Subject: Sampling rover for our isolation study

Hello,

We run an isolation study in which a crew lives for months as if on a flight to Mars. For the landing phase we need one six-wheeled rover with a sampling arm. The crew will drive it by wireless network from inside the habitat and won't see it directly. We need one this year, and no series will follow.

It works indoors on a nearly level floor of fine dry sand. It should drive at 0.2 m/s or more, turn on the spot, and pass over loose stones 30 mm high. The arm must pick samples off the floor at least 100 mm ahead of the rover's front edge. Samples are up to 45 mm wide and weigh up to 200 g. Five of them are 32 mm plastic cubes, which must ride back on the rover, each in a place of its own.

With the arm folded, the rover has to fit a transit case measuring 570 x 530 x 520 mm inside. One person carries it, so 16 kg is the limit. Our chargers and spares are for 12 V. We'd like to use the driving base for other experiments later, so the sampling equipment must come off it as one unit.

People will work beside it during rehearsals. A red button on the outside must stop wheels and arm, and nothing may start again just because the button is released.

We can spend about 6,000 euros on materials, bought parts and outside work, your own hours apart. I understand that you have the usual prototype shop, with machining, sheet work, printing and electronics benches, and suppliers for casting, moulding, gears, springs, plating and circuit boards.

Could you send us a proposal?

Kind regards,
Head of surface operations

## Design

**1. What sand, case and samples ask for**

I budget 12 kg, but the pieces add up to an estimated 13.8 kg with cubes, so I size the loads with that. Three cases govern:
- turning on the spot in sand
- 200 g held at full reach
- sand near every bearing

One rover pays for no moulds or castings. The price aim leads to catalogue motors, servos and model truck wheels, and to flat laser-cut sheet on sawn angle.

**2. Six driven wheels, none steered**

A 145 x 76 mm tyre sweeps a radius of 82 mm when it steers. Beside a 320 mm chassis, steered wheels make the rover 2 x (160 + 82 + 38) = 560 mm wide, which leaves only 5 mm a side in the case. Fixed wheels give 479 mm, and save the steering drives.

- Turning: with axles 158 mm apart and a track of 402 mm, each side needs 13.8 x 9.81 x 2/3 x 0.158 / 0.402 x 0.0725 = 2.6 N m times the friction. At 0.6 on sand that is 1.5 N m, against 3 x 0.7 = 2.1 N m rated.
- Speed: 35 rpm x π x 0.145 m / 60 = 0.27 m/s.

A gear motor's shaft shouldn't carry a wheel. Each steel hub therefore runs in a 6901 and a 6800 bearing inside a turned flange, and the motor only turns it. A felt ring keeps sand out.

**3. A base that can serve again**

The chassis is a box of 2 mm 5052 sheet, screwed to 20 x 20 x 3 angles. A welded box would distort and need straightening, and this one opens on every side. The battery, a common 12 V 7 Ah lead block of 2.1 kg, is strapped low to the floor. The base's plugs and fuses are reached through a hatch in the floor behind it.

The sampling module stands on one base plate. Six M4 screws on two rails and two unlike plugs join it to the base.

**4. Box and sample deck**

The radio sits inside the box, and a metal box would shield it. The box and hood are therefore 3 mm black acrylic, laser-cut flat and screwed to tapped aluminium blocks.

The deck plate lies 12 mm above the base plate. Five 38 mm square openings in it are the pockets, and the base plate is their floor. A cube stands 18 mm proud, for the fingers to grip.

**5. Reaching the floor without a large shoulder**

The shoulder is 233 mm above the floor. With the upper arm level, the elbow is 203 mm up, and forearm and hand add 212 mm. The jaws then meet the floor about 120 mm ahead of the deck.

Stretched level, the shoulder holds 9.81 x (0.2 x 0.42 + 0.16 x 0.37 + 0.23 x 0.26 + 0.15 x 0.11) = 2.2 N m: payload, hand, forearm and upper arm, with estimated masses. The servo is rated at 1.45 N m.

- Two servos back to back don't fit. Their seats are 41 mm apart, and the two cases need 2 x 26.7 = 53 mm.
- A torsion spring of 2.2 mm wire does. At 6.7 N mm a degree, with 35 degrees of preload, it gives 117 x 6.7 = 0.78 N m in that position. About 1.4 N m is left for the servo. Its worst case is the upper arm 65 degrees forward with the forearm level: 2.10 - 0.67 = 1.43 N m.

| Axis | Needs | Rated |
|---|---|---|
| Yaw, rover tilted 10° | 2.2 x sin 10° = 0.4 N m | 1.05 N m |
| Shoulder | 1.43 N m | 1.45 N m |
| Elbow | 0.8 N m | 1.05 N m |
| Wrist | 0.3 N m | 1.05 N m |
| Each finger, on 200 g | 2 N at friction 0.5 | 4.8 N |

The arm plates are 2 mm sheet in pairs. On upper arm and hand, the right one is driven by a servo's horn, and the left one runs on flanged 3 x 8 x 4 bearings. The forearm between them carries the elbow's and the wrist's servos.

**6. A turntable that wires can pass**

If the yaw servo carried the arm, 2.2 N m over some 10 mm of output shaft would load it with 220 N. A sealed four-point bearing, 100 x 116 x 8, takes weight and tipping instead. An acetal Oldham cross passes on torque only, so the servo needn't line up exactly.

Fifteen wires roll between a 47 mm drum under the disc and the post's 86 mm bore. They bend at 7.8 mm radius or more and don't twist over the 240 degrees. Clamps at both ends keep pull off the solder joints.

**7. Jaws and eyes**

One micro servo turns two meshing gear cranks. Each makes a parallelogram with a link, so the pads stay parallel from shut to 50 mm. Six cameras replace direct sight. The front camera watches the pick, and two lasers on the hand pass one each side of the sample to show where the jaws point.

**8. Stopping, and staying stopped**

The red button drops two relays in series, which feed the wheels and the arm's converter. A resistor that charges the rail leads past the second. If the second relay welds, the button still cuts the power. If the first welds, the resistor still passes up to 2.9 A after a stop: the controller then brakes the wheels and refuses a new start, but the arm keeps some power. A third relay in the resistor's path must cure that, and isn't in the model yet. Releasing the button starts nothing, because the relays close again only at the operator's command. All peaks together are 12.6 + 10.6 + 1.3 = 24.5 A, behind a 30 A fuse at the battery.

**9. Making it**

- Mounting rails, clamp ring, clamp strips: laser-cut 5052, left bare.
- Spacers, wire guides: cut from 6061 bar, faced and tapped.
- Box and hood panels, cover over the deck's wires: laser-cut acrylic.
- Chassis, base, deck, turret and arm plates: laser-cut 5052, anodised. Bearing seats are reamed, because a laser edge is no press fit.
- Camera forks, hood brackets, battery strap: cut and bent.
- Angles, blocks, turret bars, spring anchor: sawn, drilled, and tapped where screws end in them.
- Hubs: turned from 14 mm hexagon steel, whose flats drive the wheels. Drive bushes: turned stainless steel.
- Flanges, retainer, posts, drum, turntable: turned 6061, milled where needed.
- Gear cranks, links, coupler: milled acetal. Palm: laser-cut acetal, faced. Battery nest: laser-cut acetal.
- Fingers: milled ABS. Laser and camera holders: sawn ABS.
- Servo saddles, wire clamps: printed PETG.
- Pads, seals, gasket, felt rings: cut from sheet.
- Shoulder spring: coiled, stress relieved, zinc plated.
- Drive and arm boards: etched and fitted.
- Bought: motors, wheels, bearings, servos, cameras, lasers, computer, radio, converters, battery, connectors and screws.

**10. Putting it together**

1. Strap the battery and its fuse to the floor.
2. Press the bearings on the hubs, slide these into their flanges, and build both side walls. Tighten each hub's set screw before the flange's screws, so that the flange centres on the shaft.
3. Add the end walls. Wire the drive board to the top plate on the bench, then close the top, plug in the rest through the hatch, and fit the wheels.
4. Fit yaw servo, deck and lower cameras to the base plate. Clamp the bearing on the yaw post, lay the wire loop in it, join both to the turntable by the retainer, and screw the post on from below.
5. Fit the boards, bolt the module down and plug it in.
6. Build the arm outward from the turntable, and hook in the spring.
7. Build box and hood round the boards, close them and aim the cameras.

For service, the lid and the hood's slope open the box. The arm comes off by one plug, four cheek screws, the spring's anchor and the screw of the turntable's camera, whose lead shares that plug.

**11. Check against the brief**

| Target | Verdict |
|---|---|
| Case 570 x 530 x 520 mm | Met: 509 x 479 x 470, arm folded and turned 57° right |
| 16 kg | 13.8 kg estimated; to be weighed |
| 0.2 m/s | 0.27 at rated speed; to be tested in sand |
| Turn on the spot | 1.5 of 2.1 N m a side at friction 0.6; to be tested |
| Stones of 30 mm | 38 mm under the hatch's screws on firm ground; to be tested in sand, where the tyres sink in; if by more than 8 mm, the chassis floor must sit higher |
| Pick 100 mm ahead | Met: about 120 mm |
| 45 mm wide samples | Met: 50 mm |
| 200 g | Not shown: the shoulder needs 1.43 of 1.45 N m on estimated masses, without the arm's brakes; its servo and spring have to be worked out anew with weighed parts, then tested |
| Five cubes apart | Met |
| Driven by wireless network | Radio fitted; range to be tested |
| 12 V; module comes off | Met |
| Stop, no restart | Missed for the arm, which loses power but can sink, and keeps some power if the first relay welds; wheels and restart to be tested |
| Fine sand | Seals to be tested |
| 6,000 euros | Not costed; stock parts and no tooling serve it, but the parts list has to be priced before release |

Weak spots that stay open:
- The shoulder has under 2 per cent in hand at its worst angle, which the estimated masses can use up. It needs a stronger servo or spring.
- On a grippy hard floor, turning draws on the motors' peak torque: 2.6 N m a side at friction 1, against 2.1 rated. If your later experiments need that, the base must get stronger motors.
- The wheels have no suspension, so one can lift on rough ground. If the others then lose their grip on the stones, the axles need rockers.

Weak spots that the model that follows still has, and that must be cured before release:
- The resistor's path lacks its relay, so the button can't fully cut the power once the first relay has welded.
- The servos have no brakes, so the arm sinks after a stop. Shoulder, elbow and wrist each need a brake that a spring closes when the servos' supply drops; with the brakes' weight, the shoulder's servo and spring have to be worked out anew.

design.py (build123d, millimetres) builds the pieces and their assembly, and ends with product, the parts list, where each made piece names the folder of its shop programs. Its other words: bodies: what moves as one, the first standing still; joins: how the copies of a body hold; joints: a tree, each at 0 in the pose drawn; holds_by: the pair that keeps a setting, or hand, or load; loops: pins that close a linkage; couples: gears, screws, belts and cables; rolls: how it runs on the floor; springs: their two ends; cables: drawn only; order: each copy with the way it comes from, and how far; show: about six seconds of the product at work; along: threaded on before the wire is fixed; yearly: how many are made in a year; spec: the ratings, loads, sizes and flows of such a product; drives: what moves each axis; tools: tool points with their payload. Part 1 of 4:

FILE: design.py
"""Six-wheeled sampling rover: a skid-steered base, and a module with electronics box, sample deck and arm.

+x is the rover's right, +y its front, z is up.
"""

import math
from functools import cache

from build123d import *


BOTH = (1, -1)
UP, DOWN = (Align.CENTER, Align.CENTER, Align.MIN), (Align.CENTER, Align.CENTER, Align.MAX)
SHEET = 2  # all aluminium panels and arm plates
ACRYLIC = 3  # box panels
CLEAR = {2: 2.2, 3: 3.4, 4: 4.5, 5: 5.5}  # clearance holes
PITCH = {2: 0.4, 3: 0.5, 4: 0.7, 5: 0.8}
CORE = {2: 1.6, 3: 2.5, 4: 3.3, 5: 4.2}  # tap drills
CLINCH_HOLE = {2.5: 4.2, 3: 4.2, 4: 5.4}  # for self-clinching nuts and standoffs
CLINCH_NUTS = {3: (6.3, 1.5), 4: (7.9, 2)}  # diameter and height of the body
LEAD_IN, EDGE_BREAK = 0.4, 0.3

# ---- Chassis
CHASSIS_X, CHASSIS_Y = 160, 210  # half width, half length
CHASSIS_LOW, CHASSIS_TOP = 42, 182
TOP_LIP = 20  # the top plate overhangs the front wall
TOP_LIP_GAP = 72  # for the front camera and its lead
IN_X, IN_Y, IN_LOW, IN_TOP = CHASSIS_X - SHEET, CHASSIS_Y - SHEET, CHASSIS_LOW + SHEET, CHASSIS_TOP - SHEET
ANGLE_LEG, ANGLE_WALL, ANGLE_HOLE = 20, 3, 10  # the frame's angles and their screw line
ANGLE_GAP = 0.5  # at each end of an angle
TOP_ANGLE_L = 2 * (IN_Y - ANGLE_GAP)
TOP_ANGLE_WALL_HOLES, TOP_ANGLE_PLATE_HOLES = (-190, -114, -38, 38, 114, 190), (-190, -38, 38, 190)
CROSS_ANGLE_L = 2 * (IN_X - ANGLE_LEG - ANGLE_GAP)
CROSS_ANGLE_WALL_HOLES, CROSS_ANGLE_PLATE_HOLES = (-98, -38, 38, 98), (-98, 98)
FLOOR_ANGLE_L, FLOOR_ANGLE_HOLES = 90, (-30, 30)  # between the motors
CORNER_LOW, CORNER_TOP = IN_LOW + ANGLE_GAP, IN_TOP - ANGLE_LEG - ANGLE_GAP
CORNER_HOLE, CORNER_HOLES = 12, (101, 151)  # from the corner; heights
BUTTON_X, BUTTON_Z, BUTTON_THREAD, BUTTON_TRAVEL = 74, 82, 19, 2.5
CHARGE_Z, CHARGE_THREAD, BOND_Z = 87, 22, 68
PANEL_PLAY = 0.2  # of a threaded barrel in its hole
HATCH_AT, HATCH_SIZE, HATCH_LAP = (0, -100), (160, 120), 14  # the floor's opening for a hand, and its cover's lap

# ---- Wheels; z runs outward from the inside of the side wall
TYRE_D, TYRE_MID, LUGS, LUG_W, LUG_SWEEP = 145, 43, 30, 6, 17
AXLE_PITCH, AXLE_Z = 158, TYRE_D / 2
RIM_BORE, RIM_SEAT, RIM_LIP, RIM_HALF, SPOKE_PAIRS = 86, 89, 96, 35, 6
RIM_BOSS, RIM_BOSS_FROM, RIM_BOSS_TO, RIM_WEB = 22, 38, 55, 3
MOTOR_OFFSET, MOTOR_CIRCLE, MOTOR_BOSS, MOTOR_THREAD = 7, 31, 12, 4  # 37 mm gear motor
MOTOR_GEARS, MOTOR_CAN, MOTOR_SHAFT, MOTOR_FLAT, MOTOR_SHAFT_L = 26.5, 30.8, 6, 5.5, 21
HUB_BEARING_BORE, HUB_BEARING_D, HUB_BEARING_W, HUB_BEARING_Z = 12, 24, 6, 21.5  # 6901, sealed, between shoulders and circlips
TAIL_BEARING_BORE, TAIL_BEARING_D, TAIL_BEARING_W, TAIL_BEARING_Z = 10, 19, 5, 7  # 6800, floating: the pair carries the wheel, the motor only turns it
SEAT_PLAY, JOURNAL_PRESS = 0.01, 0.005  # the bearings are pressed on k5 journals first, and then slide into H7 seats
SHAFT_CLIP = dict(t=1, groove=11.5, slot=1.1, back=1.8, lug=3.3, lug_w=3.4, gap=3.3, hole=1.7)  # DIN 471, 12 x 1
BORE_CLIP = dict(t=1.2, groove=25.2, slot=1.3, back=2.6, lug=4.4, gap=5.2, hole=2)  # DIN 472, 24 x 1.2
FLANGE_D, FLANGE_T, FLANGE_BARREL, FLANGE_L, FLANGE_SHOULDER, TAIL_FLOAT = 58, 5, 34, 33, 21.5, 0.7
FLANGE_HOLES = [(x * 22, y * 10.5) for x in BOTH for y in BOTH]
HEAD_POCKET_D, HEAD_POCKET_DEPTH = 6.5, 2  # over the motor's screws
FELT_D, FELT_BORE, FELT_T, FELT_Z = 28, 12, 3, 31.3  # the hub's collar squeezes it by 11%
HUB_HEX, HUB_COLLAR, HUB_WAIST, HUB_HEX_FROM, HUB_END, HUB_THREAD, WHEEL_WASHER_T = 14, 13.8, 11.8, 35.5, 46, 11, 1
HUB_BORE_DEPTH, HUB_PILOT, HUB_PILOT_DEPTH = 15.5, 5.8, 16.5  # reamed H7 for the motor's shaft
SET_SCREW, SET_SCREW_Z, KEY_PLUG = (4, 4), 15.3, (5, 6)  # on the shaft's flat; the key reaches it by a plugged hole under the flange

# ---- Inside the chassis
BATTERY_L, BATTERY_W, BATTERY_H, BATTERY_Y, BATTERY_PLAY = 151, 65, 94, 30, 2  # 12 V 7 Ah block; makers hold its sizes to 1 mm either way
NEST_T, NEST_RIM, STRAP_W, STRAP_FOOT, STRAP_SCREW, PAD_T, PAD_SQUEEZE = 5, 8, 30, 22, 48, 6, 2  # the foam pad takes up the block's height
TAB_W, TAB_T, TAB_H, RECEPTACLE_H, RECEPTACLE_L = 6.3, 0.8, 6, 11, 10  # the battery's tabs, and where the wire leaves their receptacles
FUSE_STUD, FUSE_STUD_Z, FUSE_LUG_T, FUSE_HOLDER, FUSE_LEADS = 3, 80, 2, (34, 34, 14), 13  # the main fuse hangs on the strap, cap downward
BOARD_T, BOARD_HOLE, STANDOFF_L = 1.6, 3.2, 8
DRIVE_BOARD_AT, DRIVE_BOARD_SIZE = (0, -90), (150, 100)  # it hangs under the top plate, with its plugs and fuses toward the hatch
DRIVE_BOARD_HOLES = [(x, y * 45) for x in (-70, 0, 70) for y in BOTH]
DRIVE_SOCKETS = {"battery": (-20, 41), "charge": (-48, 42), "power": (-20, -42), "logic": (16, -42), "on": (48, -42), "stop": (-48, -43),
                 "chassis": (32, -42)}
DRIVE_CONTROLLER, CONTROLLER_USB = (0, -14), (22, 4)  # its middle; from there along it to its USB socket, and that socket's height
MOTOR_SOCKET_X, MOTOR_SOCKET_PITCH = 69, 26
PLUG_X, PLUG_Y, PLUG_THREAD, PLUG_PIN_R = 18, -160, 20, 5.5  # GX20 sockets between base and module
PLUGS = {"Power": (4, 10, 2), "Data": (6, 7, 1.5)}  # pins, amperes a pin, and its diameter: unlike, so that they can't be swapped
TAG_D, TAG_T, TAG_L, TAG_SLEEVE = 6.6, 0.8, 16, 4.9  # ring terminal of the chassis wire

# ---- Module: base plate and deck
RAIL_X, RAIL_W, RAIL_L, RAIL_SCREWS = 62, 16, 380, (-174, -28, 76)
BASE_LOW = CHASSIS_TOP + SHEET
BASE_TOP = BASE_LOW + SHEET
YAW_Y = 154  # the arm's upright axis, and the middle of the deck
DECK_R, DECK_FRONT, DECK_NOSE_R, DECK_NOTCH = 177, 243, 88, 85
DECK_GAP, DECK_OPENING_R, DECK_RAIL = 12, 67.5, 5
DECK_LOW = BASE_TOP + DECK_GAP
DECK_TOP = DECK_LOW + SHEET
POCKET, CUBE = 38, 32
POCKETS = {"red": (146, -23), "pale blue": (146, 0), "sky blue": (146, 23), "yellow": (100, -17), "dark blue": (100, 17)}  # radius, angle
DECK_POSTS = [(120, 236), (72, 207), (123, 55), (-120, 236), (-72, 207), (-130, 43), (-171, YAW_Y)]
DECK_POSTS += [(168, 188), (-162, 209), (-161, 96)]  # halve the spans of the rim and the thin rail
NOSE_POST = (0, 231)
STEP_X, STEP_FRONT, STEP_WALL, STEP_H, STEP_TIP, DUCT_X = 80, 97, 10, 10, 53, 48
STEP_POSTS = [(x * (STEP_X - STEP_WALL / 2), y) for x in BOTH for y in (4, 90)]
STEP_MIDDLE_POST = (0, 1.5)
GROMMET_HOLE, GROMMETS = 12, {"yaw": (0, YAW_Y - 27), "front": (24, 219), "rear": (24, -224)}
GROMMET_SKIN, GROMMET_PIERCED = 0.6, 2.6
NOTCH_W, NOTCH_H, HOOD_NOTCH_X = 30, 5.5, -24  # the wires leave the yaw post, and enter the hood, in one row
SEAL_W, SEAL_T, SEAL_SQUEEZE, WIRE_PITCH = 6, 4, 0.5, 1.35  # in each notch two strips of foam, squeezed by 31%, close on that row
YAW_WINDOW, GASKET_W, GASKET_T = (28, 80), 6, 3  # the yaw servo hangs through the top plate, in a gasket that the module squeezes by 33%

# ---- Module: box and hood
BOX_X, BOX_REAR, BOX_FRONT, BOX_TOP, BOX_LIP = 187, -238, -103, 303, 174
HOOD_X, HOOD_FRONT, HOOD_RIDGE, HOOD_SLOPE = 116, -4, -76, 41
CEILING = BOX_TOP - ACRYLIC
HOOD_RUN = HOOD_FRONT - ACRYLIC - HOOD_RIDGE
HOOD_EAVE = CEILING - HOOD_RUN * math.tan(math.radians(HOOD_SLOPE))
SLOPE_L = HOOD_RUN / math.cos(math.radians(HOOD_SLOPE))
BLOCK, BLOCK_L, BLOCK_STAGGER = 12, 16, 4  # tapped blocks behind the panels' screws
LONG_BLOCK_L, LONG_BLOCK_PITCH = 34, 25
CORNER_BLOCK_WALL, CORNER_BLOCK_LID, CORNER_BLOCK_THREAD = 25, 14, 7
KNEE_W, KNEE_T, KNEE_LEG, KNEE_HOLE = 12, 3, 16, 9  # bent brackets under the slope
LAMP_Y, LAMP_THREAD = -158, 12
ARM_BOARD_AT, ARM_BOARD_SIZE = (0, -100), (110, 70)
ARM_BOARD_HOLES = [(x * 50, y * 30) for x in BOTH for y in BOTH]
ARM_SOCKETS = {"yaw": (-36, 29), "arm": (-8, 27), "power": (35, -28), "lamp": (24, 29)}
ARM_CONTROLLER = (-8, -18)
UNITS = {  # bought boards: middle, size, pitch of the holes (0: one row)
    "Computer": ((-133, -170), (85, 56), (58, 49)),
    "Video switch": ((138, -170), (56, 85), (49, 58)),
    "Radio": ((-78, -100), (30, 60), (0, 52)),
    "Servo converter": ((50, -197), (70, 34), (62, 26)),
    "Logic converter": ((-50, -205), (50, 22), (43, 0)),
}
COMPUTER_HOLE, COMPUTER_SHIFT, USB_PLUG_L = 2.7, -10, 35  # Raspberry Pi format: M2.5, off centre; its ports face the middle of the box

# ---- Cameras
CAMERA_SIZES = {"Camera": (24, 14), "Small camera": (18, 12)}  # across, and deep
FORK_W = 11
FORKS = {  # its camera, the pivot's height, and the sheet: thin only where it is sheltered from knocks
    "Camera stand": ("Camera", 22, SHEET), "Camera bracket": ("Camera", 18, SHEET), "Small bracket": ("Small camera", 14, 1)}
REAR_CAMERA, LID_HOLE_BEHIND = (0, -225), 17
TURRET_CAMERA_X = 61

# ---- Servos; z runs along the output, from the underside of the ears
SERVO = dict(long=40.4, wide=20, ears=54.5, ear_t=2.5, pitch=49.5, across=10, hole=4.4, up=10, down=26.7, axis=10.1, boss=13, boss_h=1.6,
             spline=5.9, teeth=25, spline_h=3.8, screw=3, horn_d=20, horn_t=2.5, horn_top=16.5, horn_r=7, horn_holes=4, lead=1)
MICRO = dict(long=22.8, wide=12.2, ears=32.3, ear_t=2.5, pitch=27.8, across=0, hole=2.2, up=6.8, down=15.9, axis=6.1, boss=11, boss_h=1.7,
             spline=4.8, teeth=21, spline_h=3.3, screw=2, horn_d=12, horn_t=2, horn_top=12.6, horn_r=4.4, horn_holes=2, lead=-1)
WINDOW_PLAY = 0.5
STRIP_L, STRIP_W, STRIP_T = 17, 6, 3  # tapped strips behind the ears

# ---- Turntable
DISC_D, DISC_T, DISC_TOP, DISC_WEB = 150, 10, 215, 4
SLEW_BORE, SLEW_D, SLEW_W, SLEW_BALL, SLEW_BALLS = 100, 116, 8, 4, 49  # sealed four-point bearing
SLEW_SEAL_T, SLEW_SEAL_IN, SLEW_SEAL_GROOVE, SLEW_SEAL_LIP = 0.8, 0.5, 0.5, 0.15  # its two seals sit in the outer ring and press on the inner
SLEW_PLAY, SLEW_PROUD = 0.03, 0.4  # both rings slide on their seats; one that is 0.2 narrow, in a seat 0.05 deep, still stands 0.15 proud to be clamped
CLAMP_RING_T = 4
DISC_BOSS, DISC_BOSS_H, DISC_POCKET = SLEW_D - 0.05, 1.5, 111.5  # the boss centres the retainer, and clamps the outer ring
RELIEF_R, RELIEF_W, RELIEF_DEPTH = 65.5, 14, 7  # pockets under the rim save weight
RELIEFS = [(10, 35), (55, 125), (145, 215), (255, 305), (325, 350)]  # from and to which angle: the threads lie between them
SLEW_LOW = DISC_TOP - DISC_T - DISC_BOSS_H - SLEW_W
POST_BORE, POST_FOOT, POST_R, POST_THREAD, POST_FOOT_H = 86, 104, 46.5, 7, SLEW_LOW - BASE_TOP
DOWEL_D, DOWEL_L, DOWEL_PLAY = 3, 8, 0.1  # two place the post on the base plate
RETAINER_D, RETAINER_R, RETAINER_LIP, RETAINER_RELIEF, SAND_GAP = 130, 61.5, 1.5, 0.5, 0.5  # its lip closes in on the post
HORN_BORE = 6.5  # clears the horn's screw
YAW_HORN_R, YAW_HORN_W = 16, 8  # two arms, with a driving pin in each
COUPLER_W, COUPLER_SLOT, COUPLER_BORE, COUPLER_ROUND = 14, 6, 8, 3  # an Oldham cross
COUPLER_FLOAT, COUPLER_REACH, COUPLER_LEAD_IN = 0.8, 3.5, 0.8  # its play each way across the axis and along it; from a pin to the end of its arm
BUSH_D, BUSH_BORE, BUSH_L = COUPLER_SLOT - 0.04, 3.1, 6  # its four pins are turned bushes, which leave 0.3 degrees of lost motion
COUPLER_T = DISC_TOP - DISC_WEB - BASE_TOP - SERVO["horn_top"] - COUPLER_FLOAT
ARM_SOCKET_X, SOCKET_WINDOW, SOCKET_FLANGE, JACK_PITCH, JACK_H = -38.5, (11.4, 19.6), (12.5, 30.8, 0.8), 25, 5  # D-sub DE, 15 contacts
ARM_PLUG_W, ARM_PLUG_H, SOCKET_CUPS, CUP_PITCH = 15, 25, 7.5, (2, 2.3)
BAR_W, BAR_T, BAR_XS, BAR_SCREW, BAR_THREAD = 10, 6, (-24, 14), 12, 5.5
CHEEK_FROM, CHEEK_TO, CHEEK_H = -42, 21, 31

# ---- The trunk's loop: between two clamps it rolls on a floor in the post, from a drum under the turntable on to the post's wall
YAW_SWING = 120  # each way
LOOP_DRUM_D, LOOP_DRUM_BORE, LOOP_GAP = 47, 43.4, 0.5  # the drum shuts in horn and coupler, and runs just over the floor
LOOP_FLOOR, LOOP_FLOOR_T = 12, 1.5  # its top, over the base plate; the servo lies under it
LOOP_SLOT_AT, LOOP_SLOT_R, LOOP_SLOT, LOOP_SLIT = 63, 37.5, (24, 8), 3  # the trunk goes down by the slot, and is laid into it through the slit
LOOP_BENDS, LOOP_LEAVES = (108, 102.5), 86  # angles: the bends of its two bands with the arm full right, and where they leave the wall
CLAMP_NOSE, CLAMP_HEEL, CLAMP_W, CLAMP_T = 10.8, 4, 10, 7  # from its screw; the nose lies by the drum or the wall, so that it can't turn
CLAMP_GROOVE, CLAMP_GROOVE_X, CLAMP_MOUTH = (5.5, 4), -6.5, 0.7  # it squeezes the fifteen wires by a tenth
TURNING_CLAMP_AT, TURNING_CLAMP_R = 245, LOOP_DRUM_D / 2 + 0.2 + CLAMP_NOSE
FIXED_CLAMP_AT, FIXED_CLAMP_R = 25, POST_BORE / 2 - 0.5 - CLAMP_NOSE

# ---- Arm; x runs along forearm and hand, z up the upper arm, y to their left
SHOULDER_H, ELBOW_X, ELBOW_Z, FOREARM_L = 18, 30, 210, 100
YAW_POSE, ELBOW_POSE, WRIST_POSE, GRIP_POSE = -57, 51, -3, 45
INNER_HALF = 23  # between the plates of turret and forearm
SERVO_SEAT = INNER_HALF - SERVO["ear_t"]
OUTER_HALF = SERVO_SEAT + SERVO["horn_top"]  # between the plates of upper arm and hand
LINK_W, FOREARM_W, FOREARM_TAIL, FOREARM_NOSE, HAND_L = 30, 28, 31, 20, 55
SPACER_D, SPACER_THREAD = 8, 10
UPPER_SPACERS, FOREARM_SPACERS, HAND_SPACERS = [(0, 86), (0, 162)], [(-24, 0), (58, -3)], [(25.5, 0), (33, 10.4)]
GUIDE_AT, GUIDE_L = (10, 193), 9
TIE_HOLES = [(10.5, 48 + 42 * k) for k in range(4)] + [(-9, 180)]
IDLER_BORE, IDLER_D, IDLER_W, IDLER_FLANGE, IDLER_FLANGE_T = 3, 8, 4, 9.5, 0.9  # F693
IDLER_SEAT, IDLER_NOSE, IDLER_POST_BORE = IDLER_D - 0.01, 5, 3.1
IDLER_POST_L = OUTER_HALF + SHEET + IDLER_FLANGE_T - IDLER_W - INNER_HALF - SHEET
SADDLE_FROM, SADDLE_TO, SADDLE_W, SADDLE_LIP, SADDLE_ROUND = -21, 13, 23, 2, 6
SADDLE_T = INNER_HALF - (SERVO["down"] - SERVO_SEAT)
FOREARM_SLOT = (30, 1), 16, 18  # for the wires
FOREARM_TIE_HOLES = [(17, 10.5), (60, 10.5)]
CLIP_PAD, CLIP_BORE, CLIP_HEIGHT = 12, 7, 6  # hold the loom
LOOM_X, UPPER_CLIPS, FOREARM_CLIP, DUCT_CLIP = -8, (70, 146), (74, -2), (HOOD_NOTCH_X, 40)
SPRING_WIRE, SPRING_R, SPRING_PITCH, SPRING_PRELOAD = 2.2, 12, 2.6, 35  # EN 10270-1 DH: 6.7 N mm a degree, and 870 MPa with the arm level
SPRING_ARM, SPRING_SLANT, SPRING_BEND, SPRING_FROM = 45, 45, 4.4, 43.2  # two long legs keep its side force under 45 N
SPRING_TURNS = 8 - SPRING_SLANT / 360
SPRING_TO = SPRING_FROM + SPRING_TURNS * SPRING_PITCH
SPRING_FOOT = (SHOULDER_H - BAR_T / 2 + SPRING_R * math.sin(math.radians(SPRING_SLANT))) / math.cos(math.radians(SPRING_SLANT))
DRUM_D, DRUM_FLANGE, DRUM_FLANGE_T, DRUM_L, DRUM_CHAMFER, DRUM_RECESS = 19, 25, 1.5, 28, 0.5, 6
DRUM_COLLAR, DRUM_COLLAR_L, DRUM_PILOT, DRUM_PILOT_L, DRUM_POCKET = 22, 3, HORN_BORE - 0.2, 1.5, 6.2  # seated all round the horn's screws
ANCHOR_L, ANCHOR_HOLE, ANCHOR_SCREWS = 24, 2.5, [(-7, 0), (7, 0)]  # a screw each side of the spring's hook
HOLDER_X, HOLDER_W, HOLDER_TOP, HOLDER_LOW, HOLDER_SCREW_Z = 44, 10, -7, -22, -10.5  # the camera's bar across the forearm
LASER_D, LASER_L, LASER_X, LASER_Y, LASER_Z = 6.5, 18, 43, 31.5, -13  # on the hand: the beams pass under the fingers, one each side of the sample
LASER_HOLDER, LASER_SCREW_Y = (15, 16, 15), 24.5

# ---- Gripper
GEAR_MODULE, GEAR_TEETH, GEAR_BACKLASH = 1, 26, 0.25
GEAR_X, GEAR_Y = 52, GEAR_MODULE * GEAR_TEETH / 2
CRANK_L, CRANK_T, CRANK_W, CRANK_END = 28, 5.8, 6, 7
LINK_AHEAD, LINK_INWARD = 18, 7  # the parallelogram's short side
PIVOT_D, PIVOT_L, PIVOT_THREAD, INSERT_HOLE = 4, 6, 7, 4  # shoulder screws, in brass inserts
PALM_FROM, PALM_TOP, PALM_T, PALM_SCREWS, PALM_THREAD = 30, 6, 9.5, [(38, 1), (48, 1)], 8  # faced, so that the servo's gear runs 0.6 over it
PIVOT_WASHER_T = 0.5  # under the other gear and both links
JAW_TOP = PALM_TOP + PIVOT_WASHER_T
GRIP_SHUT, GRIP_OPEN = 2, 68  # crank angles for 0 and 50 mm
FINGER_L, FINGER_T, FINGER_FACE, FINGER_BOSS, FINGER_ROUND = 40, 16, 11.9, 9, 5
GRIP_PAD_L, GRIP_PAD_W, GRIP_PAD_T, FINGER_FACE_L = 20, FINGER_T, 2, 22


def sin(degrees):
    return math.sin(math.radians(degrees))


def cos(degrees):
    return math.cos(math.radians(degrees))


def polar(radius, angle):
    return radius * cos(angle), radius * sin(angle)


def circle_of(radius, count, start=0):
    return [polar(radius, start + 360 * k / count) for k in range(count)]


def frame(origin, x, z):
    return Plane(origin, x_dir=x, z_dir=z).location


def facing(point, way):
    """A screw's place: its head bears at point and looks along way."""
    return Plane(point, z_dir=way).location


def servo_middle(servo):
    return servo["axis"] - servo["long"] / 2


def ear_holes(servo):
    return [(servo_middle(servo) + x * servo["pitch"] / 2, y) for x in BOTH for y in sorted({-servo["across"] / 2, servo["across"] / 2})]


def horn_holes(servo):
    return circle_of(servo["horn_r"], servo["horn_holes"], 90)


def unit_holes(name):
    pitch_x, pitch_y = UNITS[name][2]
    shift = COMPUTER_SHIFT if name == "Computer" else 0
    return sorted({(shift + x * pitch_x / 2, y * pitch_y / 2) for x in BOTH for y in BOTH})


def shifted(points, by):
    return [(x + by[0], y + by[1]) for x, y in points]


# ---- Hole patterns
FLIP, HALF_TURN = Rot(180, 0, 0), Rot(0, 0, 180)
AXLES = (-AXLE_PITCH, 0, AXLE_PITCH)
FLOOR_ANGLES = (-AXLE_PITCH / 2, AXLE_PITCH / 2)
MOTOR_THREADS = shifted(circle_of(MOTOR_CIRCLE / 2, 6, 30), (0, MOTOR_OFFSET))
MOTOR_HOLES = [(x, y) for x, y in MOTOR_THREADS if abs(x) > 1]
SIDE_FRAME_HOLES = ([(y, IN_TOP - ANGLE_HOLE) for y in TOP_ANGLE_WALL_HOLES] + [(y * (IN_Y - CORNER_HOLE), z) for y in BOTH for z in CORNER_HOLES]
                    + [(y + dy, IN_LOW + ANGLE_HOLE) for y in FLOOR_ANGLES for dy in FLOOR_ANGLE_HOLES])
END_ANGLE_HOLES = [(x, z) for x in CROSS_ANGLE_WALL_HOLES for z in (IN_LOW + ANGLE_HOLE, IN_TOP - ANGLE_HOLE)]
END_CORNER_HOLES = [(x * (IN_X - CORNER_HOLE), z) for x in BOTH for z in CORNER_HOLES]
CROSS_HOLES = [(x, y * (IN_Y - ANGLE_HOLE)) for x in CROSS_ANGLE_PLATE_HOLES for y in BOTH]
FLOOR_HOLES = CROSS_HOLES + [(x * (IN_X - ANGLE_HOLE), y + dy) for x in BOTH for y in FLOOR_ANGLES for dy in FLOOR_ANGLE_HOLES]
TOP_HOLES = CROSS_HOLES + [(x * (IN_X - ANGLE_HOLE), y) for x in BOTH for y in TOP_ANGLE_PLATE_HOLES]
STRAP_HOLES = [(0, y * STRAP_SCREW) for y in BOTH]
RAIL_HOLES = [(x * RAIL_X, y) for x in BOTH for y in RAIL_SCREWS]
HATCH_HOLES = [(x * (HATCH_SIZE[0] + HATCH_LAP) / 2, y * (HATCH_SIZE[1] + HATCH_LAP) / 2) for x in (-1, 0, 1) for y in BOTH]
PLUG_HOLES = [(PLUG_X, PLUG_Y), (-PLUG_X, PLUG_Y)]  # power, data
BOARDS = {"Arm board": (ARM_BOARD_AT, ARM_BOARD_HOLES, 3),  # in the box: middle, holes, and the size of their screws
          **{name: (UNITS[name][0], unit_holes(name), 2.5 if name == "Computer" else 3) for name in UNITS}}
POST_HOLES, POST_DOWELS, RETAINER_HOLES = circle_of(POST_R, 4, 45), circle_of(POST_R, 2), circle_of(RETAINER_R, 4, 45)
YAW_EARS = [(y, -x) for x, y in ear_holes(SERVO)]  # its long end lies forward, out of the wires' way
HORN_PINS, TURRET_PINS = circle_of(YAW_HORN_R, 2), circle_of(YAW_HORN_R, 2, 90)  # the coupler slides along on one pair, and across on the other
TURNING_CLAMP_HOLE, FIXED_CLAMP_HOLE = polar(TURNING_CLAMP_R, TURNING_CLAMP_AT), polar(FIXED_CLAMP_R, FIXED_CLAMP_AT)
JACK_HOLES = [(0, y * JACK_PITCH / 2) for y in BOTH]
BAR_HOLES = [(x, y * BAR_SCREW) for x in BAR_XS for y in BOTH]
CHEEK_HOLES = [(x, BAR_T / 2 - SHOULDER_H) for x in BAR_XS]
EARS_BACK = [(-x, y) for x, y in ear_holes(SERVO)]  # a servo with its short end toward -x
EARS_WRIST = shifted(ear_holes(SERVO), (FOREARM_L, 0))
PALM_PIVOTS = [(GEAR_X, GEAR_Y)] + [(GEAR_X + LINK_AHEAD, y * (GEAR_Y - LINK_INWARD)) for y in BOTH]
PALM_EARS = shifted(ear_holes(MICRO), (GEAR_X, -GEAR_Y))
FINGER_PIVOTS = [(0, 0), (LINK_AHEAD, -LINK_INWARD)]
LASER_SCREWS = [(LASER_X, y * LASER_SCREW_Y) for y in BOTH]
HOLDER_SCREWS = [(HOLDER_X, HOLDER_SCREW_Z)]
SPRING_HEEL = Vector(-SPRING_R * cos(SPRING_SLANT), SPRING_R * sin(SPRING_SLANT), SPRING_TO) - Vector(sin(SPRING_SLANT), cos(SPRING_SLANT)) * SPRING_FOOT
ANCHOR_AT = (SPRING_HEEL.X, SPRING_BEND + 0.5 + BAR_W / 2 - SPRING_TO)

# ---- Frames of the arm's links
TURRET = Pos(0, YAW_Y, DISC_TOP) * Rot(0, 0, 90 + YAW_POSE)
SHOULDER = TURRET * Pos(0, 0, SHOULDER_H)
FOREARM = SHOULDER * Pos(ELBOW_X, 0, ELBOW_Z) * Rot(0, ELBOW_POSE, 0)
HAND = FOREARM * Pos(FOREARM_L, 0, 0) * Rot(0, WRIST_POSE, 0)

# ---- The box: its blocks and screws set the holes in its panels
EAST, NORTH, ABOVE = Vector(1, 0, 0), Vector(0, 1, 0), Vector(0, 0, 1)
DOWNHILL, SLOPE_OUT = Vector(0, cos(HOOD_SLOPE), -sin(HOOD_SLOPE)), Vector(0, sin(HOOD_SLOPE), cos(HOOD_SLOPE))
RIDGE, EAVE = Vector(0, HOOD_RIDGE, CEILING), Vector(0, HOOD_FRONT - ACRYLIC, HOOD_EAVE)
INSET = ACRYLIC + BLOCK / 2  # from a panel's outside to the middle of its blocks
SIDE_LINE, HOOD_LINE, REAR_LINE, WING_LINE = BOX_X - INSET, HOOD_X - INSET, BOX_REAR + INSET, BOX_FRONT - INSET
TOP_LINE, FOOT_LINE, LIP_LINE = BOX_TOP - INSET, BASE_TOP + BLOCK / 2, BASE_LOW - BLOCK / 2
LID_CAMERA_X = BOX_X - ACRYLIC - CORNER_BLOCK_LID
LID_GROMMETS = [(x * LID_CAMERA_X, WING_LINE - LID_HOLE_BEHIND) for x in BOTH]  # wide enough for a camera's plug


def block_screw(panel, at, way):
    """A screw through a panel toward a point in a block: (panel, where its head bears, the way it looks)."""
    return panel, at + way * (BLOCK / 2 + (SHEET if panel == "base" else ACRYLIC)), way


def side_fixings(side, name):
    """The blocks of one half of the box, as (piece, place, screws)."""
    out = EAST * side
    wall, cheek, wing = (f"{name} box side", out), (f"{name} hood side", out), (f"{name} wing", NORTH)
    rear, front, lid, slope = ("box rear", -NORTH), ("hood front", NORTH), ("lid", ABOVE), ("slope", SLOPE_OUT)
    under_slope = RIDGE + out * HOOD_LINE - SLOPE_OUT * (BLOCK / 2)
    panel_blocks = [  # middle, the way from its second screw to its first, and the panels of these two
        (Vector(side * SIDE_LINE, REAR_LINE, 207), ABOVE, rear, wall),
        (Vector(side * SIDE_LINE, REAR_LINE, 261), -ABOVE, rear, wall),
        (Vector(side * SIDE_LINE, WING_LINE, 207), ABOVE, wing, wall),
        (Vector(side * SIDE_LINE, WING_LINE, 261), -ABOVE, wing, wall),
        (Vector(side * 117, WING_LINE, TOP_LINE), out, wing, lid),
        (Vector(side * HOOD_LINE, BOX_FRONT + BLOCK / 2, 268), ABOVE, cheek, (f"{name} wing", -NORTH)),
        (Vector(side * HOOD_LINE, -92, TOP_LINE), NORTH, cheek, ("hood top", ABOVE)),
        (under_slope + DOWNHILL * 26, DOWNHILL, cheek, slope),
        (under_slope + DOWNHILL * 70, -DOWNHILL, cheek, slope),
        (Vector(side * HOOD_LINE, HOOD_FRONT - INSET, 227), -ABOVE, cheek, front),
        (Vector(side * HOOD_LINE, HOOD_FRONT - INSET, 200), -ABOVE, cheek, front),
        (Vector(side * HOOD_LINE, -46, FOOT_LINE), -NORTH, ("base", -ABOVE), cheek),
        (Vector(side * 77, REAR_LINE, FOOT_LINE), out, ("base", -ABOVE), rear),
        (Vector(side * 69, REAR_LINE, LIP_LINE), -out, ("base", ABOVE), rear),
    ]
    fixings = [("Panel block", frame(middle, first[1], along),
                [block_screw(first[0], middle + along * BLOCK_STAGGER, first[1]), block_screw(second[0], middle - along * BLOCK_STAGGER, second[1])])
               for middle, along, first, second in panel_blocks]
    for middle, along, (panel, way) in ((Vector(side * 83.5, REAR_LINE, TOP_LINE), EAST, rear), (Vector(side * SIDE_LINE, -200, TOP_LINE), NORTH, wall)):
        pair = [block_screw(panel, middle + along * (end * LONG_BLOCK_PITCH / 2), way) for end in BOTH]
        fixings.append(("Long block", frame(middle, way, along), pair + [block_screw("lid", middle, ABOVE)]))
    rear_end, front_end = [Vector(side * (BOX_X - ACRYLIC), y, TOP_LINE) for y in (REAR_LINE, WING_LINE)]
    fixings.append(("Corner block", frame(rear_end - out * (LONG_BLOCK_L / 2), -NORTH, out),
                    [block_screw("box rear", rear_end - out * CORNER_BLOCK_WALL, -NORTH), block_screw("lid", rear_end - out * CORNER_BLOCK_LID, ABOVE)]))
    fixings.append(("Corner block", frame(front_end - out * (LONG_BLOCK_L / 2), NORTH, out),  # the nut of a camera's stand: it comes off with the lid
                    [block_screw("lid camera", front_end - out * CORNER_BLOCK_LID, ABOVE), block_screw(wing[0], front_end - out * CORNER_BLOCK_WALL, NORTH),
                     block_screw(wall[0], front_end - out * (BLOCK / 2), out)]))
    return fixings


def knee_fixing(piece, corner, slope_way, panel, along, way):
    """A bent bracket under the slope's edge at corner, and the panel beyond that edge."""
    screws = [("slope", corner + slope_way * KNEE_HOLE + SLOPE_OUT * ACRYLIC, SLOPE_OUT), (panel, corner + along * KNEE_HOLE + way * ACRYLIC, way)]
    return piece, frame(corner, -slope_way, -SLOPE_OUT), screws[::-1] if panel == "hood front" else screws


FIXINGS = side_fixings(1, "right") + side_fixings(-1, "left") + [  # each is screwed to the panel of its first screw first
    knee_fixing("Ridge bracket", RIDGE, DOWNHILL, "hood top", -NORTH, ABOVE), knee_fixing("Eave bracket", EAVE, -DOWNHILL, "hood front", -ABOVE, NORTH)]
SLOPE_PLANE = Plane(RIDGE, x_dir=EAST, z_dir=SLOPE_OUT)  # its y runs downhill from the ridge


def panel_holes(plane, *panels):
    return [tuple(plane.to_local_coords(point))[:2] for *_, screws in FIXINGS for panel, point, _ in screws if panel in panels]


ACROSS = Plane(Vector(), x_dir=EAST, z_dir=-NORTH)  # x and z of the rover
ALONG = Plane(Vector(), x_dir=NORTH, z_dir=EAST)  # y and z of the rover


# ======== Features that many pieces have


def holes(points, diameter):
    """Round holes in the sketch that is being drawn."""
    with Locations(*points):
        Circle(diameter / 2, mode=Mode.SUBTRACT)


def servo_window(servo, at=(0, 0), turn=0):
    """The window for a servo's case, in the sketch that is being drawn; turn is the angle at which its short end lies."""
    with Locations(Pos(*at) * Rot(0, 0, turn) * Pos(servo_middle(servo), 0)):
        Rectangle(servo["long"] + WINDOW_PLAY, servo["wide"] + WINDOW_PLAY, mode=Mode.SUBTRACT)


def drilled_depth(size, thread):
    return thread + 3 * PITCH[size]


@cache
def blind_hole(diameter, depth, thread=0, thread_depth=0):
    """The room that a drill leaves below z = 0, with its point, and with its thread at the major diameter."""
    with BuildPart() as hole:
        Cylinder(diameter / 2, depth, align=DOWN)
        with Locations((0, 0, -depth)):
            Cone(0, diameter / 2, diameter / 2 / math.tan(math.radians(59)), align=DOWN)
        if thread:
            Cylinder(thread / 2, thread_depth, align=DOWN)
    return hole.part


def tapped(size, depth):
    return blind_hole(CORE[size], drilled_depth(size, depth), size, depth)


def half_section(profile):
    """The corners of what is revolved, from a round shape's diameters and heights."""
    return [(0, profile[0][1]), *[(diameter / 2, z) for diameter, z in profile], (0, profile[-1][1])]


def rims(part, diameter, *heights):
    """The round edges of that diameter about z, at those heights."""
    return [edge for edge in part.edges().filter_by(GeomType.CIRCLE)
            if abs(edge.radius - diameter / 2) < 1e-3 and any((edge.arc_center - Vector(0, 0, z)).length < 1e-3 for z in heights)]


# ======== Chassis


def make_side_wall():
    with BuildPart() as wall:
        with BuildSketch():
            with Locations((0, CHASSIS_LOW)):
                Rectangle(2 * IN_Y, IN_TOP - CHASSIS_LOW, align=(Align.CENTER, Align.MIN))
            holes(SIDE_FRAME_HOLES, CLEAR[3])
            for y in AXLES:
                holes([(y, AXLE_Z)], MOTOR_BOSS + 0.3)  # centres the gear motor
                holes(shifted(MOTOR_HOLES + FLANGE_HOLES, (y, AXLE_Z)), CLEAR[3])
        extrude(amount=SHEET)
    return wall.part


def end_wall(fittings):
    with BuildPart() as wall:
        with BuildSketch() as outline:
            with Locations((0, CHASSIS_LOW)):
                Rectangle(2 * CHASSIS_X, IN_TOP - CHASSIS_LOW, align=(Align.CENTER, Align.MIN))
            fillet(outline.vertices().group_by(Axis.Y)[0], SHEET)
            holes(END_ANGLE_HOLES + END_CORNER_HOLES, CLEAR[3])
            for points, diameter in fittings:
                holes(points, diameter)
        extrude(amount=SHEET)
    return wall.part


def make_front_wall():
    return end_wall([])


def make_rear_wall():
    return end_wall([([(x * BUTTON_X, BUTTON_Z) for x in BOTH], BUTTON_THREAD + PANEL_PLAY), ([(0, CHARGE_Z)], CHARGE_THREAD + PANEL_PLAY),
                     ([(0, BOND_Z)], CLINCH_HOLE[3])])


def make_floor():
    with BuildPart() as floor:
        with BuildSketch():
            RectangleRounded(2 * IN_X - 0.4, 2 * IN_Y - 0.4, 1)
            holes(FLOOR_HOLES, CLEAR[3])
            holes(shifted(STRAP_HOLES, (0, BATTERY_Y)), CLEAR[4])
            with Locations(HATCH_AT):
                RectangleRounded(*HATCH_SIZE, 10, mode=Mode.SUBTRACT)
            holes(shifted(HATCH_HOLES, HATCH_AT), CLINCH_HOLE[3])
        extrude(amount=SHEET)
    return floor.part


def make_hatch_cover():
    with BuildPart() as cover:
        with BuildSketch():
            RectangleRounded(*[size + 2 * HATCH_LAP for size in HATCH_SIZE], HATCH_LAP / 2)
            holes(HATCH_HOLES, CLEAR[3])
        extrude(amount=SHEET)
    return cover.part


def make_top_plate():
    with BuildPart() as plate:
        with BuildSketch():
            with Locations((0, TOP_LIP / 2)):
                RectangleRounded(2 * CHASSIS_X, 2 * CHASSIS_Y + TOP_LIP, 1)
            with Locations((0, CHASSIS_Y)):
                RectangleRounded(TOP_LIP_GAP, 2 * TOP_LIP, 3, align=(Align.CENTER, Align.MIN), mode=Mode.SUBTRACT)
            holes(TOP_HOLES, CLEAR[3])
            holes(RAIL_HOLES, CLINCH_HOLE[4])
            holes(shifted(DRIVE_BOARD_HOLES, DRIVE_BOARD_AT), CLINCH_HOLE[3])
            holes(PLUG_HOLES, PLUG_THREAD + PANEL_PLAY)  # GX20 sockets
            with Locations((0, YAW_Y)):
                RectangleRounded(*YAW_WINDOW, 4, mode=Mode.SUBTRACT)
        extrude(amount=SHEET)
    return plate.part


def make_window_gasket():
    with BuildPart() as gasket:
        with BuildSketch():
            RectangleRounded(*[size + 2 + 2 * GASKET_W for size in YAW_WINDOW], 5 + GASKET_W)
            RectangleRounded(*[size + 2 for size in YAW_WINDOW], 5, mode=Mode.SUBTRACT)
        extrude(amount=GASKET_T)
    return gasket.part


def frame_angle(length, wall_holes, plate_holes, line=ANGLE_HOLE):
    """A length of angle along z, tapped M3. The leg along x lies on a wall, the one along y on a plate."""
    with BuildPart() as angle:
        with BuildSketch():
            Rectangle(ANGLE_LEG, ANGLE_WALL, align=(Align.MIN, Align.MIN))
            Rectangle(ANGLE_WALL, ANGLE_LEG, align=(Align.MIN, Align.MIN))
        extrude(amount=length / 2, both=True)
        with Locations(*[facing((line, 0, z), -NORTH) for z in wall_holes], *[facing((0, line, z), -EAST) for z in plate_holes]):
            Hole(1.5, ANGLE_WALL)
    return angle.part


CORNER_MID = (CORNER_LOW + CORNER_TOP) / 2
ANGLES = {  # length, holes in the wall's leg, holes in the other leg, screw line
    "Top angle": (TOP_ANGLE_L, TOP_ANGLE_WALL_HOLES, TOP_ANGLE_PLATE_HOLES, ANGLE_HOLE),
    "Cross angle": (CROSS_ANGLE_L, CROSS_ANGLE_WALL_HOLES, CROSS_ANGLE_PLATE_HOLES, ANGLE_HOLE),
    "Floor angle": (FLOOR_ANGLE_L, FLOOR_ANGLE_HOLES, FLOOR_ANGLE_HOLES, ANGLE_HOLE),
    "Corner angle": (CORNER_TOP - CORNER_LOW, *[[z - CORNER_MID for z in CORNER_HOLES]] * 2, CORNER_HOLE),
}


def make_top_angle():
    return frame_angle(*ANGLES["Top angle"])


def make_cross_angle():
    return frame_angle(*ANGLES["Cross angle"])


def make_floor_angle():
    return frame_angle(*ANGLES["Floor angle"])


def make_corner_angle():
    return frame_angle(*ANGLES["Corner angle"])


FLANGE_PILOT, FLANGE_GROOVE_Z = MOTOR_BOSS + 0.1, HUB_BEARING_Z + HUB_BEARING_W - SHEET
KEY_HOLE = (0, -FLANGE_BARREL / 2, SET_SCREW_Z - SHEET)


def flange_bore():
    """Diameters and heights from the mouth down: seats of the felt, the 6901 and the 6800, and the pilot on the motor's boss."""
    felt, seat, tail = FELT_Z - SHEET, HUB_BEARING_Z - SHEET, TAIL_BEARING_Z - SHEET
    wide, narrow = HUB_BEARING_D + SEAT_PLAY, TAIL_BEARING_D + SEAT_PLAY
    return [(FELT_D + 2 * LEAD_IN, FLANGE_L), (FELT_D, FLANGE_L - LEAD_IN), (FELT_D, felt),
            (wide + 2 * LEAD_IN, felt), (wide, felt - LEAD_IN), (wide, seat),
            (FLANGE_SHOULDER, seat), (FLANGE_SHOULDER, tail + TAIL_BEARING_W + 2), (narrow, tail + TAIL_BEARING_W), (narrow, tail - TAIL_FLOAT),
            (FLANGE_PILOT, tail - TAIL_FLOAT), (FLANGE_PILOT, 0)]


def make_bearing_flange():
    with BuildPart() as flange:
        Cylinder(FLANGE_D / 2, FLANGE_T, align=UP)
        Cylinder(FLANGE_BARREL / 2, FLANGE_L, align=UP)
        with BuildSketch(Plane.XZ):
            Polygon(*half_section(flange_bore()), align=None)
        revolve(axis=Axis.Z, mode=Mode.SUBTRACT)
        with Locations((0, 0, FLANGE_GROOVE_Z)):
            Cylinder(BORE_CLIP["groove"] / 2, BORE_CLIP["slot"], align=UP, mode=Mode.SUBTRACT)
        chamfer(rims(flange, FLANGE_D, 0, FLANGE_T) + rims(flange, FLANGE_BARREL, FLANGE_L) + rims(flange, FLANGE_PILOT, 0), LEAD_IN)
        with Locations(*FLANGE_HOLES):
            Hole(1.5)
        with Locations(*[Pos(x, y) * FLIP for x, y in MOTOR_HOLES]):
            add(blind_hole(HEAD_POCKET_D, HEAD_POCKET_DEPTH), mode=Mode.SUBTRACT)
        with Locations(facing(KEY_HOLE, -NORTH)):
            Hole(KEY_PLUG[0] / 2, FLANGE_BARREL / 2)
    return flange.part


def make_felt_ring():
    with BuildPart() as ring:
        with BuildSketch():
            Circle(FELT_D / 2)
            holes([(0, 0)], FELT_BORE)
        extrude(amount=FELT_T)
    return ring.part


HUB_L, HUB_HEX_Z = HUB_END - TAIL_BEARING_Z, HUB_HEX_FROM - TAIL_BEARING_Z
HUB_GROOVE_Z = HUB_BEARING_Z - TAIL_BEARING_Z - SHAFT_CLIP["slot"]
HUB_SCREW_HOLE = (0, -HUB_WAIST / 2, SET_SCREW_Z - TAIL_BEARING_Z)


def hub_shank():
    """Diameters and heights from the motor's end: journal in the 6800, waist, journal in the 6901, and the collar that the felt wipes."""
    tail, journal, collar = TAIL_BEARING_BORE + JOURNAL_PRESS, HUB_BEARING_BORE + JOURNAL_PRESS, HUB_BEARING_Z + HUB_BEARING_W - TAIL_BEARING_Z
    return [(tail - 2 * LEAD_IN, 0), (tail, LEAD_IN), (tail, TAIL_BEARING_W), (HUB_WAIST, TAIL_BEARING_W), (HUB_WAIST, HUB_GROOVE_Z - 2), (journal, HUB_GROOVE_Z - 1),
            (journal, collar), (HUB_COLLAR - 2 * EDGE_BREAK, collar), (HUB_COLLAR, collar + EDGE_BREAK), (HUB_COLLAR, HUB_HEX_Z)]


def make_hub():
    with BuildPart() as hub:
        with BuildSketch(Plane.XY.offset(HUB_HEX_Z)):
            RegularPolygon(HUB_HEX / 2, 6, major_radius=False)  # drives the wheel's 14 mm hexagon
        extrude(amount=HUB_L - HUB_HEX_Z)
        with BuildSketch(Plane.XZ):  # lead-in on the hexagon's corners
            Polygon((HUB_HEX / 2 - 0.2, HUB_L), (HUB_HEX / 2 + 1.8, HUB_L), (HUB_HEX / 2 + 1.8, HUB_L - 2), align=None)
        revolve(axis=Axis.Z, mode=Mode.SUBTRACT)
        with BuildSketch(Plane.XZ):
            Polygon(*half_section(hub_shank()), align=None)
        revolve(axis=Axis.Z)
        with BuildSketch(Plane.XY.offset(HUB_GROOVE_Z)):
            Circle(HUB_COLLAR / 2)
            holes([(0, 0)], SHAFT_CLIP["groove"])
        extrude(amount=SHAFT_CLIP["slot"], mode=Mode.SUBTRACT)
        with Locations(FLIP):
            add(blind_hole(HUB_PILOT, HUB_PILOT_DEPTH, MOTOR_SHAFT, HUB_BORE_DEPTH), mode=Mode.SUBTRACT)
        chamfer(rims(hub, MOTOR_SHAFT, 0), LEAD_IN)
        with Locations(facing(HUB_SCREW_HOLE, -NORTH)):
            Hole(SET_SCREW[0] / 2, HUB_WAIST / 2)
        with Locations((0, 0, HUB_L)):
            add(tapped(5, HUB_THREAD), mode=Mode.SUBTRACT)
    return hub.part


def make_battery_nest():
    with BuildPart() as nest:
        with BuildSketch():
            RectangleRounded(BATTERY_L + 2 * NEST_RIM, BATTERY_W + 2 * NEST_RIM, 5)
            RectangleRounded(STRAP_W, 2 * STRAP_SCREW + 18, 5)
            Rectangle(BATTERY_L + BATTERY_PLAY, BATTERY_W + BATTERY_PLAY, mode=Mode.SUBTRACT)
            holes(STRAP_HOLES, CLEAR[4])
        extrude(amount=NEST_T)
    return nest.part

STRAP_HALF, STRAP_RISE = (BATTERY_W + BATTERY_PLAY) / 2, BATTERY_H - NEST_T + PAD_T - PAD_SQUEEZE + SHEET


def make_battery_strap():
    leg, top = STRAP_HALF + SHEET / 2, STRAP_RISE - SHEET / 2
    toe = STRAP_HALF + STRAP_FOOT
    with BuildPart() as strap:
        with BuildSketch(Plane.YZ):
            with BuildLine():
                FilletPolyline((-toe, SHEET / 2), (-leg, SHEET / 2), (-leg, top), (leg, top), (leg, SHEET / 2), (toe, SHEET / 2), radius=1.5 * SHEET)
            trace(line_width=SHEET)
        extrude(amount=STRAP_W / 2, both=True)
        with Locations(*STRAP_HOLES):
            Hole(CLINCH_HOLE[4] / 2)
        with Locations(facing((0, -leg, FUSE_STUD_Z), NORTH)):
            Hole(FUSE_STUD / 2, SHEET)
    return strap.part


def make_battery_pad():
    with BuildPart() as pad:
        with BuildSketch():
            RectangleRounded(STRAP_W, BATTERY_W - 10, 2)
        extrude(amount=PAD_T)
    return pad.part


def bare_board(size, mounting, hole=BOARD_HOLE):
    with BuildPart() as board:
        with BuildSketch():
            Rectangle(*size)
            holes(mounting, hole)
        extrude(amount=BOARD_T)
    return board.part


def make_drive_board():
    return bare_board(DRIVE_BOARD_SIZE, DRIVE_BOARD_HOLES)


def make_arm_board():
    return bare_board(ARM_BOARD_SIZE, ARM_BOARD_HOLES)


# ======== Base plate and deck


def make_mounting_rail():
    with BuildPart() as rail:
        with BuildSketch():
            RectangleRounded(RAIL_W, RAIL_L, 3)
            holes([(0, y) for y in RAIL_SCREWS], CLEAR[4])
        extrude(amount=SHEET)
    return rail.part


DECK_REAR = HOOD_FRONT + 0.5
DECK_STANDOFFS = DECK_POSTS + STEP_POSTS + [STEP_MIDDLE_POST]


def deck_outline():
    """A round deck, cut off front and rear, with a notch each side of the nose that runs round the turntable."""
    with BuildSketch() as deck:
        with Locations((0, YAW_Y)):
            Circle(DECK_R)
        with Locations((0, DECK_REAR)):
            Rectangle(2 * DECK_R + 2, DECK_FRONT - DECK_REAR, align=(Align.CENTER, Align.MIN), mode=Mode.INTERSECT)
        Polygon((0, YAW_Y), (DECK_NOTCH, DECK_FRONT), (-DECK_NOTCH, DECK_FRONT), align=None, mode=Mode.SUBTRACT)
        with Locations((0, YAW_Y)):
            Circle(DECK_NOSE_R)
    return deck.sketch


def make_base_plate():
    with BuildPart() as plate:
        with BuildSketch():
            add(deck_outline())
            with Locations((0, BOX_REAR + ACRYLIC + 0.2)):
                Rectangle(2 * BOX_X, BOX_FRONT - BOX_REAR - ACRYLIC - 0.2, align=(Align.CENTER, Align.MIN))
            with Locations((0, BOX_FRONT)):
                Rectangle(2 * HOOD_X, DECK_REAR - BOX_FRONT, align=(Align.CENTER, Align.MIN))
            holes(DECK_STANDOFFS + [NOSE_POST] + panel_holes(Plane.XY, "base"), CLEAR[3])
            holes(shifted(POST_HOLES + YAW_EARS, (0, YAW_Y)), CLEAR[3])
            holes(shifted(POST_DOWELS, (0, YAW_Y)), DOWEL_D + DOWEL_PLAY)
            servo_window(SERVO, (0, YAW_Y), -90)
            holes(RAIL_HOLES, CLEAR[4])
            for middle, its_holes, size in BOARDS.values():
                holes(shifted(its_holes, middle), CLINCH_HOLE[size])
            holes([REAR_CAMERA], CLINCH_HOLE[3])
            holes(PLUG_HOLES, PLUG_THREAD + 8)
            holes(GROMMETS.values(), GROMMET_HOLE)
        extrude(amount=SHEET)
    return plate.part


def pocket_place(radius, angle):
    return Pos(0, YAW_Y) * Rot(0, 0, angle) * Pos(radius, 0)


def tray_window():
    """The open tray on the left, inside a thin rail."""
    inner, front = STEP_X + 4, DECK_FRONT - DECK_RAIL
    with BuildSketch() as tray:
        Polygon((-inner, 0), (-inner, YAW_Y), (-8, YAW_Y), (-DECK_NOTCH - 3, front), (-DECK_R, front), (-DECK_R, 0), align=None)
        with Locations((0, YAW_Y)):
            Circle(DECK_R - DECK_RAIL, mode=Mode.INTERSECT)
            Circle(DECK_NOSE_R, mode=Mode.SUBTRACT)
        holes([post for post in DECK_POSTS if post[0] < 0], 11)  # lugs for the standoffs
    return tray.sketch


def make_deck_plate():
    with BuildPart() as plate:
        with BuildSketch():
            add(deck_outline())
            add(tray_window(), mode=Mode.SUBTRACT)
            with Locations(*[pocket_place(*pocket) for pocket in POCKETS.values()]):
                RectangleRounded(POCKET, POCKET, 1, mode=Mode.SUBTRACT)
            holes([(0, YAW_Y)], 2 * DECK_OPENING_R)
            with Locations((0, DECK_REAR + STEP_WALL)):  # the wires' duct under the step
                RectangleRounded(2 * DUCT_X, YAW_Y - DECK_REAR - STEP_WALL, 4, align=(Align.CENTER, Align.MIN), mode=Mode.SUBTRACT)
            holes(DECK_STANDOFFS + [NOSE_POST], CLEAR[3])
            holes([hole for hole in RAIL_HOLES if hole[1] > DECK_REAR], 9)  # to reach the module's front screws
        extrude(amount=SHEET)
    return plate.part


def make_step_wall():
    with BuildPart() as wall:
        with BuildSketch():
            Polygon((STEP_X, DECK_REAR), (STEP_X, STEP_FRONT), (STEP_TIP, STEP_FRONT), (STEP_TIP - STEP_WALL, STEP_FRONT - STEP_WALL),
                    (STEP_X - STEP_WALL, STEP_FRONT - STEP_WALL), (STEP_X - STEP_WALL, DECK_REAR), align=None)
            holes([post for post in STEP_POSTS if post[0] > 0], CLEAR[3])
        extrude(amount=STEP_H)
    return wall.part


def make_step_cover():
    with BuildPart() as cover:
        with BuildSketch():
            with Locations((0, DECK_REAR)):
                Rectangle(2 * STEP_X, STEP_FRONT - DECK_REAR, align=(Align.CENTER, Align.MIN))
            holes([(0, YAW_Y)], DISC_D + 2)
            holes(STEP_POSTS + [STEP_MIDDLE_POST], CLEAR[3])
        extrude(amount=ACRYLIC)
    return cover.part


def make_wire_seal():
    """A strip of self-adhesive foam across a notch: one lies under the wires, and one over them."""
    with BuildPart() as seal:
        with BuildSketch():
            Rectangle(NOTCH_W + 2 * SEAL_SQUEEZE, SEAL_W)
        extrude(amount=SEAL_T)
    return seal.part


def make_cube():
    with BuildPart() as cube:
        Box(CUBE, CUBE, CUBE, align=UP)
        chamfer(cube.edges(), 0.5)
    return cube.part


# ======== Box and hood


def make_box_rear():
    with BuildPart() as panel:
        with BuildSketch() as outline:
            with Locations((0, BOX_LIP)):
                Rectangle(2 * BOX_X, BOX_TOP - BOX_LIP, align=(Align.CENTER, Align.MIN))
            fillet(outline.vertices().group_by(Axis.Y)[0], 10)
            holes(panel_holes(ACROSS, "box rear"), CLEAR[3])
        extrude(amount=ACRYLIC)
    return panel.part


def box_panel(corners, screws, cutouts=()):
    with BuildPart() as panel:
        with BuildSketch():
            Polygon(*corners, align=None)
            holes(screws, CLEAR[3])
            for points, diameter in cutouts:
                holes(points, diameter)
        extrude(amount=ACRYLIC)
    return panel.part


def corners(x0, x1, y0, y1):
    return [(x0, y0), (x1, y0), (x1, y1), (x0, y1)]


def make_box_side():
    return box_panel(corners(BOX_REAR + ACRYLIC, BOX_FRONT, BASE_TOP, CEILING), panel_holes(ALONG, "right box side"))


def make_box_wing():
    return box_panel(corners(HOOD_X - ACRYLIC - BLOCK, BOX_X - ACRYLIC, BASE_TOP, CEILING), panel_holes(ACROSS, "right wing"))


def make_lid():
    return box_panel(corners(-BOX_X, BOX_X, BOX_REAR + ACRYLIC, BOX_FRONT), panel_holes(Plane.XY, "lid", "lid camera"),
                     [([(0, LAMP_Y)], LAMP_THREAD + PANEL_PLAY), (LID_GROMMETS, GROMMET_HOLE)])


def make_hood_side():
    return box_panel([(BOX_FRONT, BASE_TOP), (EAVE.Y, BASE_TOP), (EAVE.Y, HOOD_EAVE), (HOOD_RIDGE, CEILING), (BOX_FRONT, CEILING)],
                     panel_holes(ALONG, "right hood side"))


def make_hood_top():
    return box_panel(corners(-HOOD_X, HOOD_X, BOX_FRONT + 0.3, HOOD_RIDGE), panel_holes(Plane.XY, "hood top"))


def make_hood_slope():
    return box_panel(corners(-HOOD_X, HOOD_X, 0, SLOPE_L + ACRYLIC), panel_holes(SLOPE_PLANE, "slope"))


def make_hood_front():
    top = HOOD_EAVE - ACRYLIC * sin(HOOD_SLOPE)  # the slope's lower edge lies on it
    notch = [(HOOD_NOTCH_X + x * NOTCH_W / 2, BASE_TOP + z * NOTCH_H) for x, z in ((-1, 0), (-1, 1), (1, 1), (1, 0))]  # for the wires
    return box_panel([(-HOOD_X, BASE_TOP), *notch, (HOOD_X, BASE_TOP), (HOOD_X, top), (-HOOD_X, top)], panel_holes(ACROSS, "hood front"))


BLOCKS = {  # length along z; heights of the tapped holes along x, and along y
    "Panel block": (BLOCK_L, [BLOCK_STAGGER], [-BLOCK_STAGGER]),
    "Long block": (LONG_BLOCK_L, [-LONG_BLOCK_PITCH / 2, LONG_BLOCK_PITCH / 2], [0]),
    "Corner block": (LONG_BLOCK_L, [LONG_BLOCK_L / 2 - CORNER_BLOCK_WALL], [LONG_BLOCK_L / 2 - CORNER_BLOCK_LID]),
}


def tapped_block(length, along_x, along_y, end_thread=0):
    with BuildPart() as block:
        Box(BLOCK, BLOCK, length)
        with Locations(*[facing((0, 0, z), EAST) for z in along_x], *[facing((0, 0, z), NORTH) for z in along_y]):
            Hole(1.5)
        if end_thread:
            with Locations((0, 0, length / 2)):
                add(tapped(3, end_thread), mode=Mode.SUBTRACT)
    return block.part


def make_panel_block():
    return tapped_block(*BLOCKS["Panel block"])


def make_long_block():
    return tapped_block(*BLOCKS["Long block"])


def make_corner_block():
    return tapped_block(*BLOCKS["Corner block"], CORNER_BLOCK_THREAD)


def knee(angle):
    """A strip that lies on z = 0 up to x = 0, and is bent up from there; tapped M3 in each leg."""
    leg, inward = Vector(cos(angle), 0, sin(angle)), Vector(-sin(angle), 0, cos(angle))
    half = KNEE_T / 2
    toe = leg * KNEE_LEG + inward * half
    with BuildPart() as bracket:
        with BuildSketch(Plane.XZ):
            with BuildLine():
                FilletPolyline((-KNEE_LEG, half), (-half * sin(angle / 2) / cos(angle / 2), half), (toe.X, toe.Z), radius=1.5 * KNEE_T)
            trace(line_width=KNEE_T)
        extrude(amount=KNEE_W / 2, both=True)
        with Locations((-KNEE_HOLE, 0, 0), facing(leg * KNEE_HOLE, inward)):
            Hole(1.5, KNEE_T + 0.5)
    return bracket.part


def make_ridge_bracket():
    return knee(HOOD_SLOPE)


def make_eave_bracket():
    return knee(90 - HOOD_SLOPE)
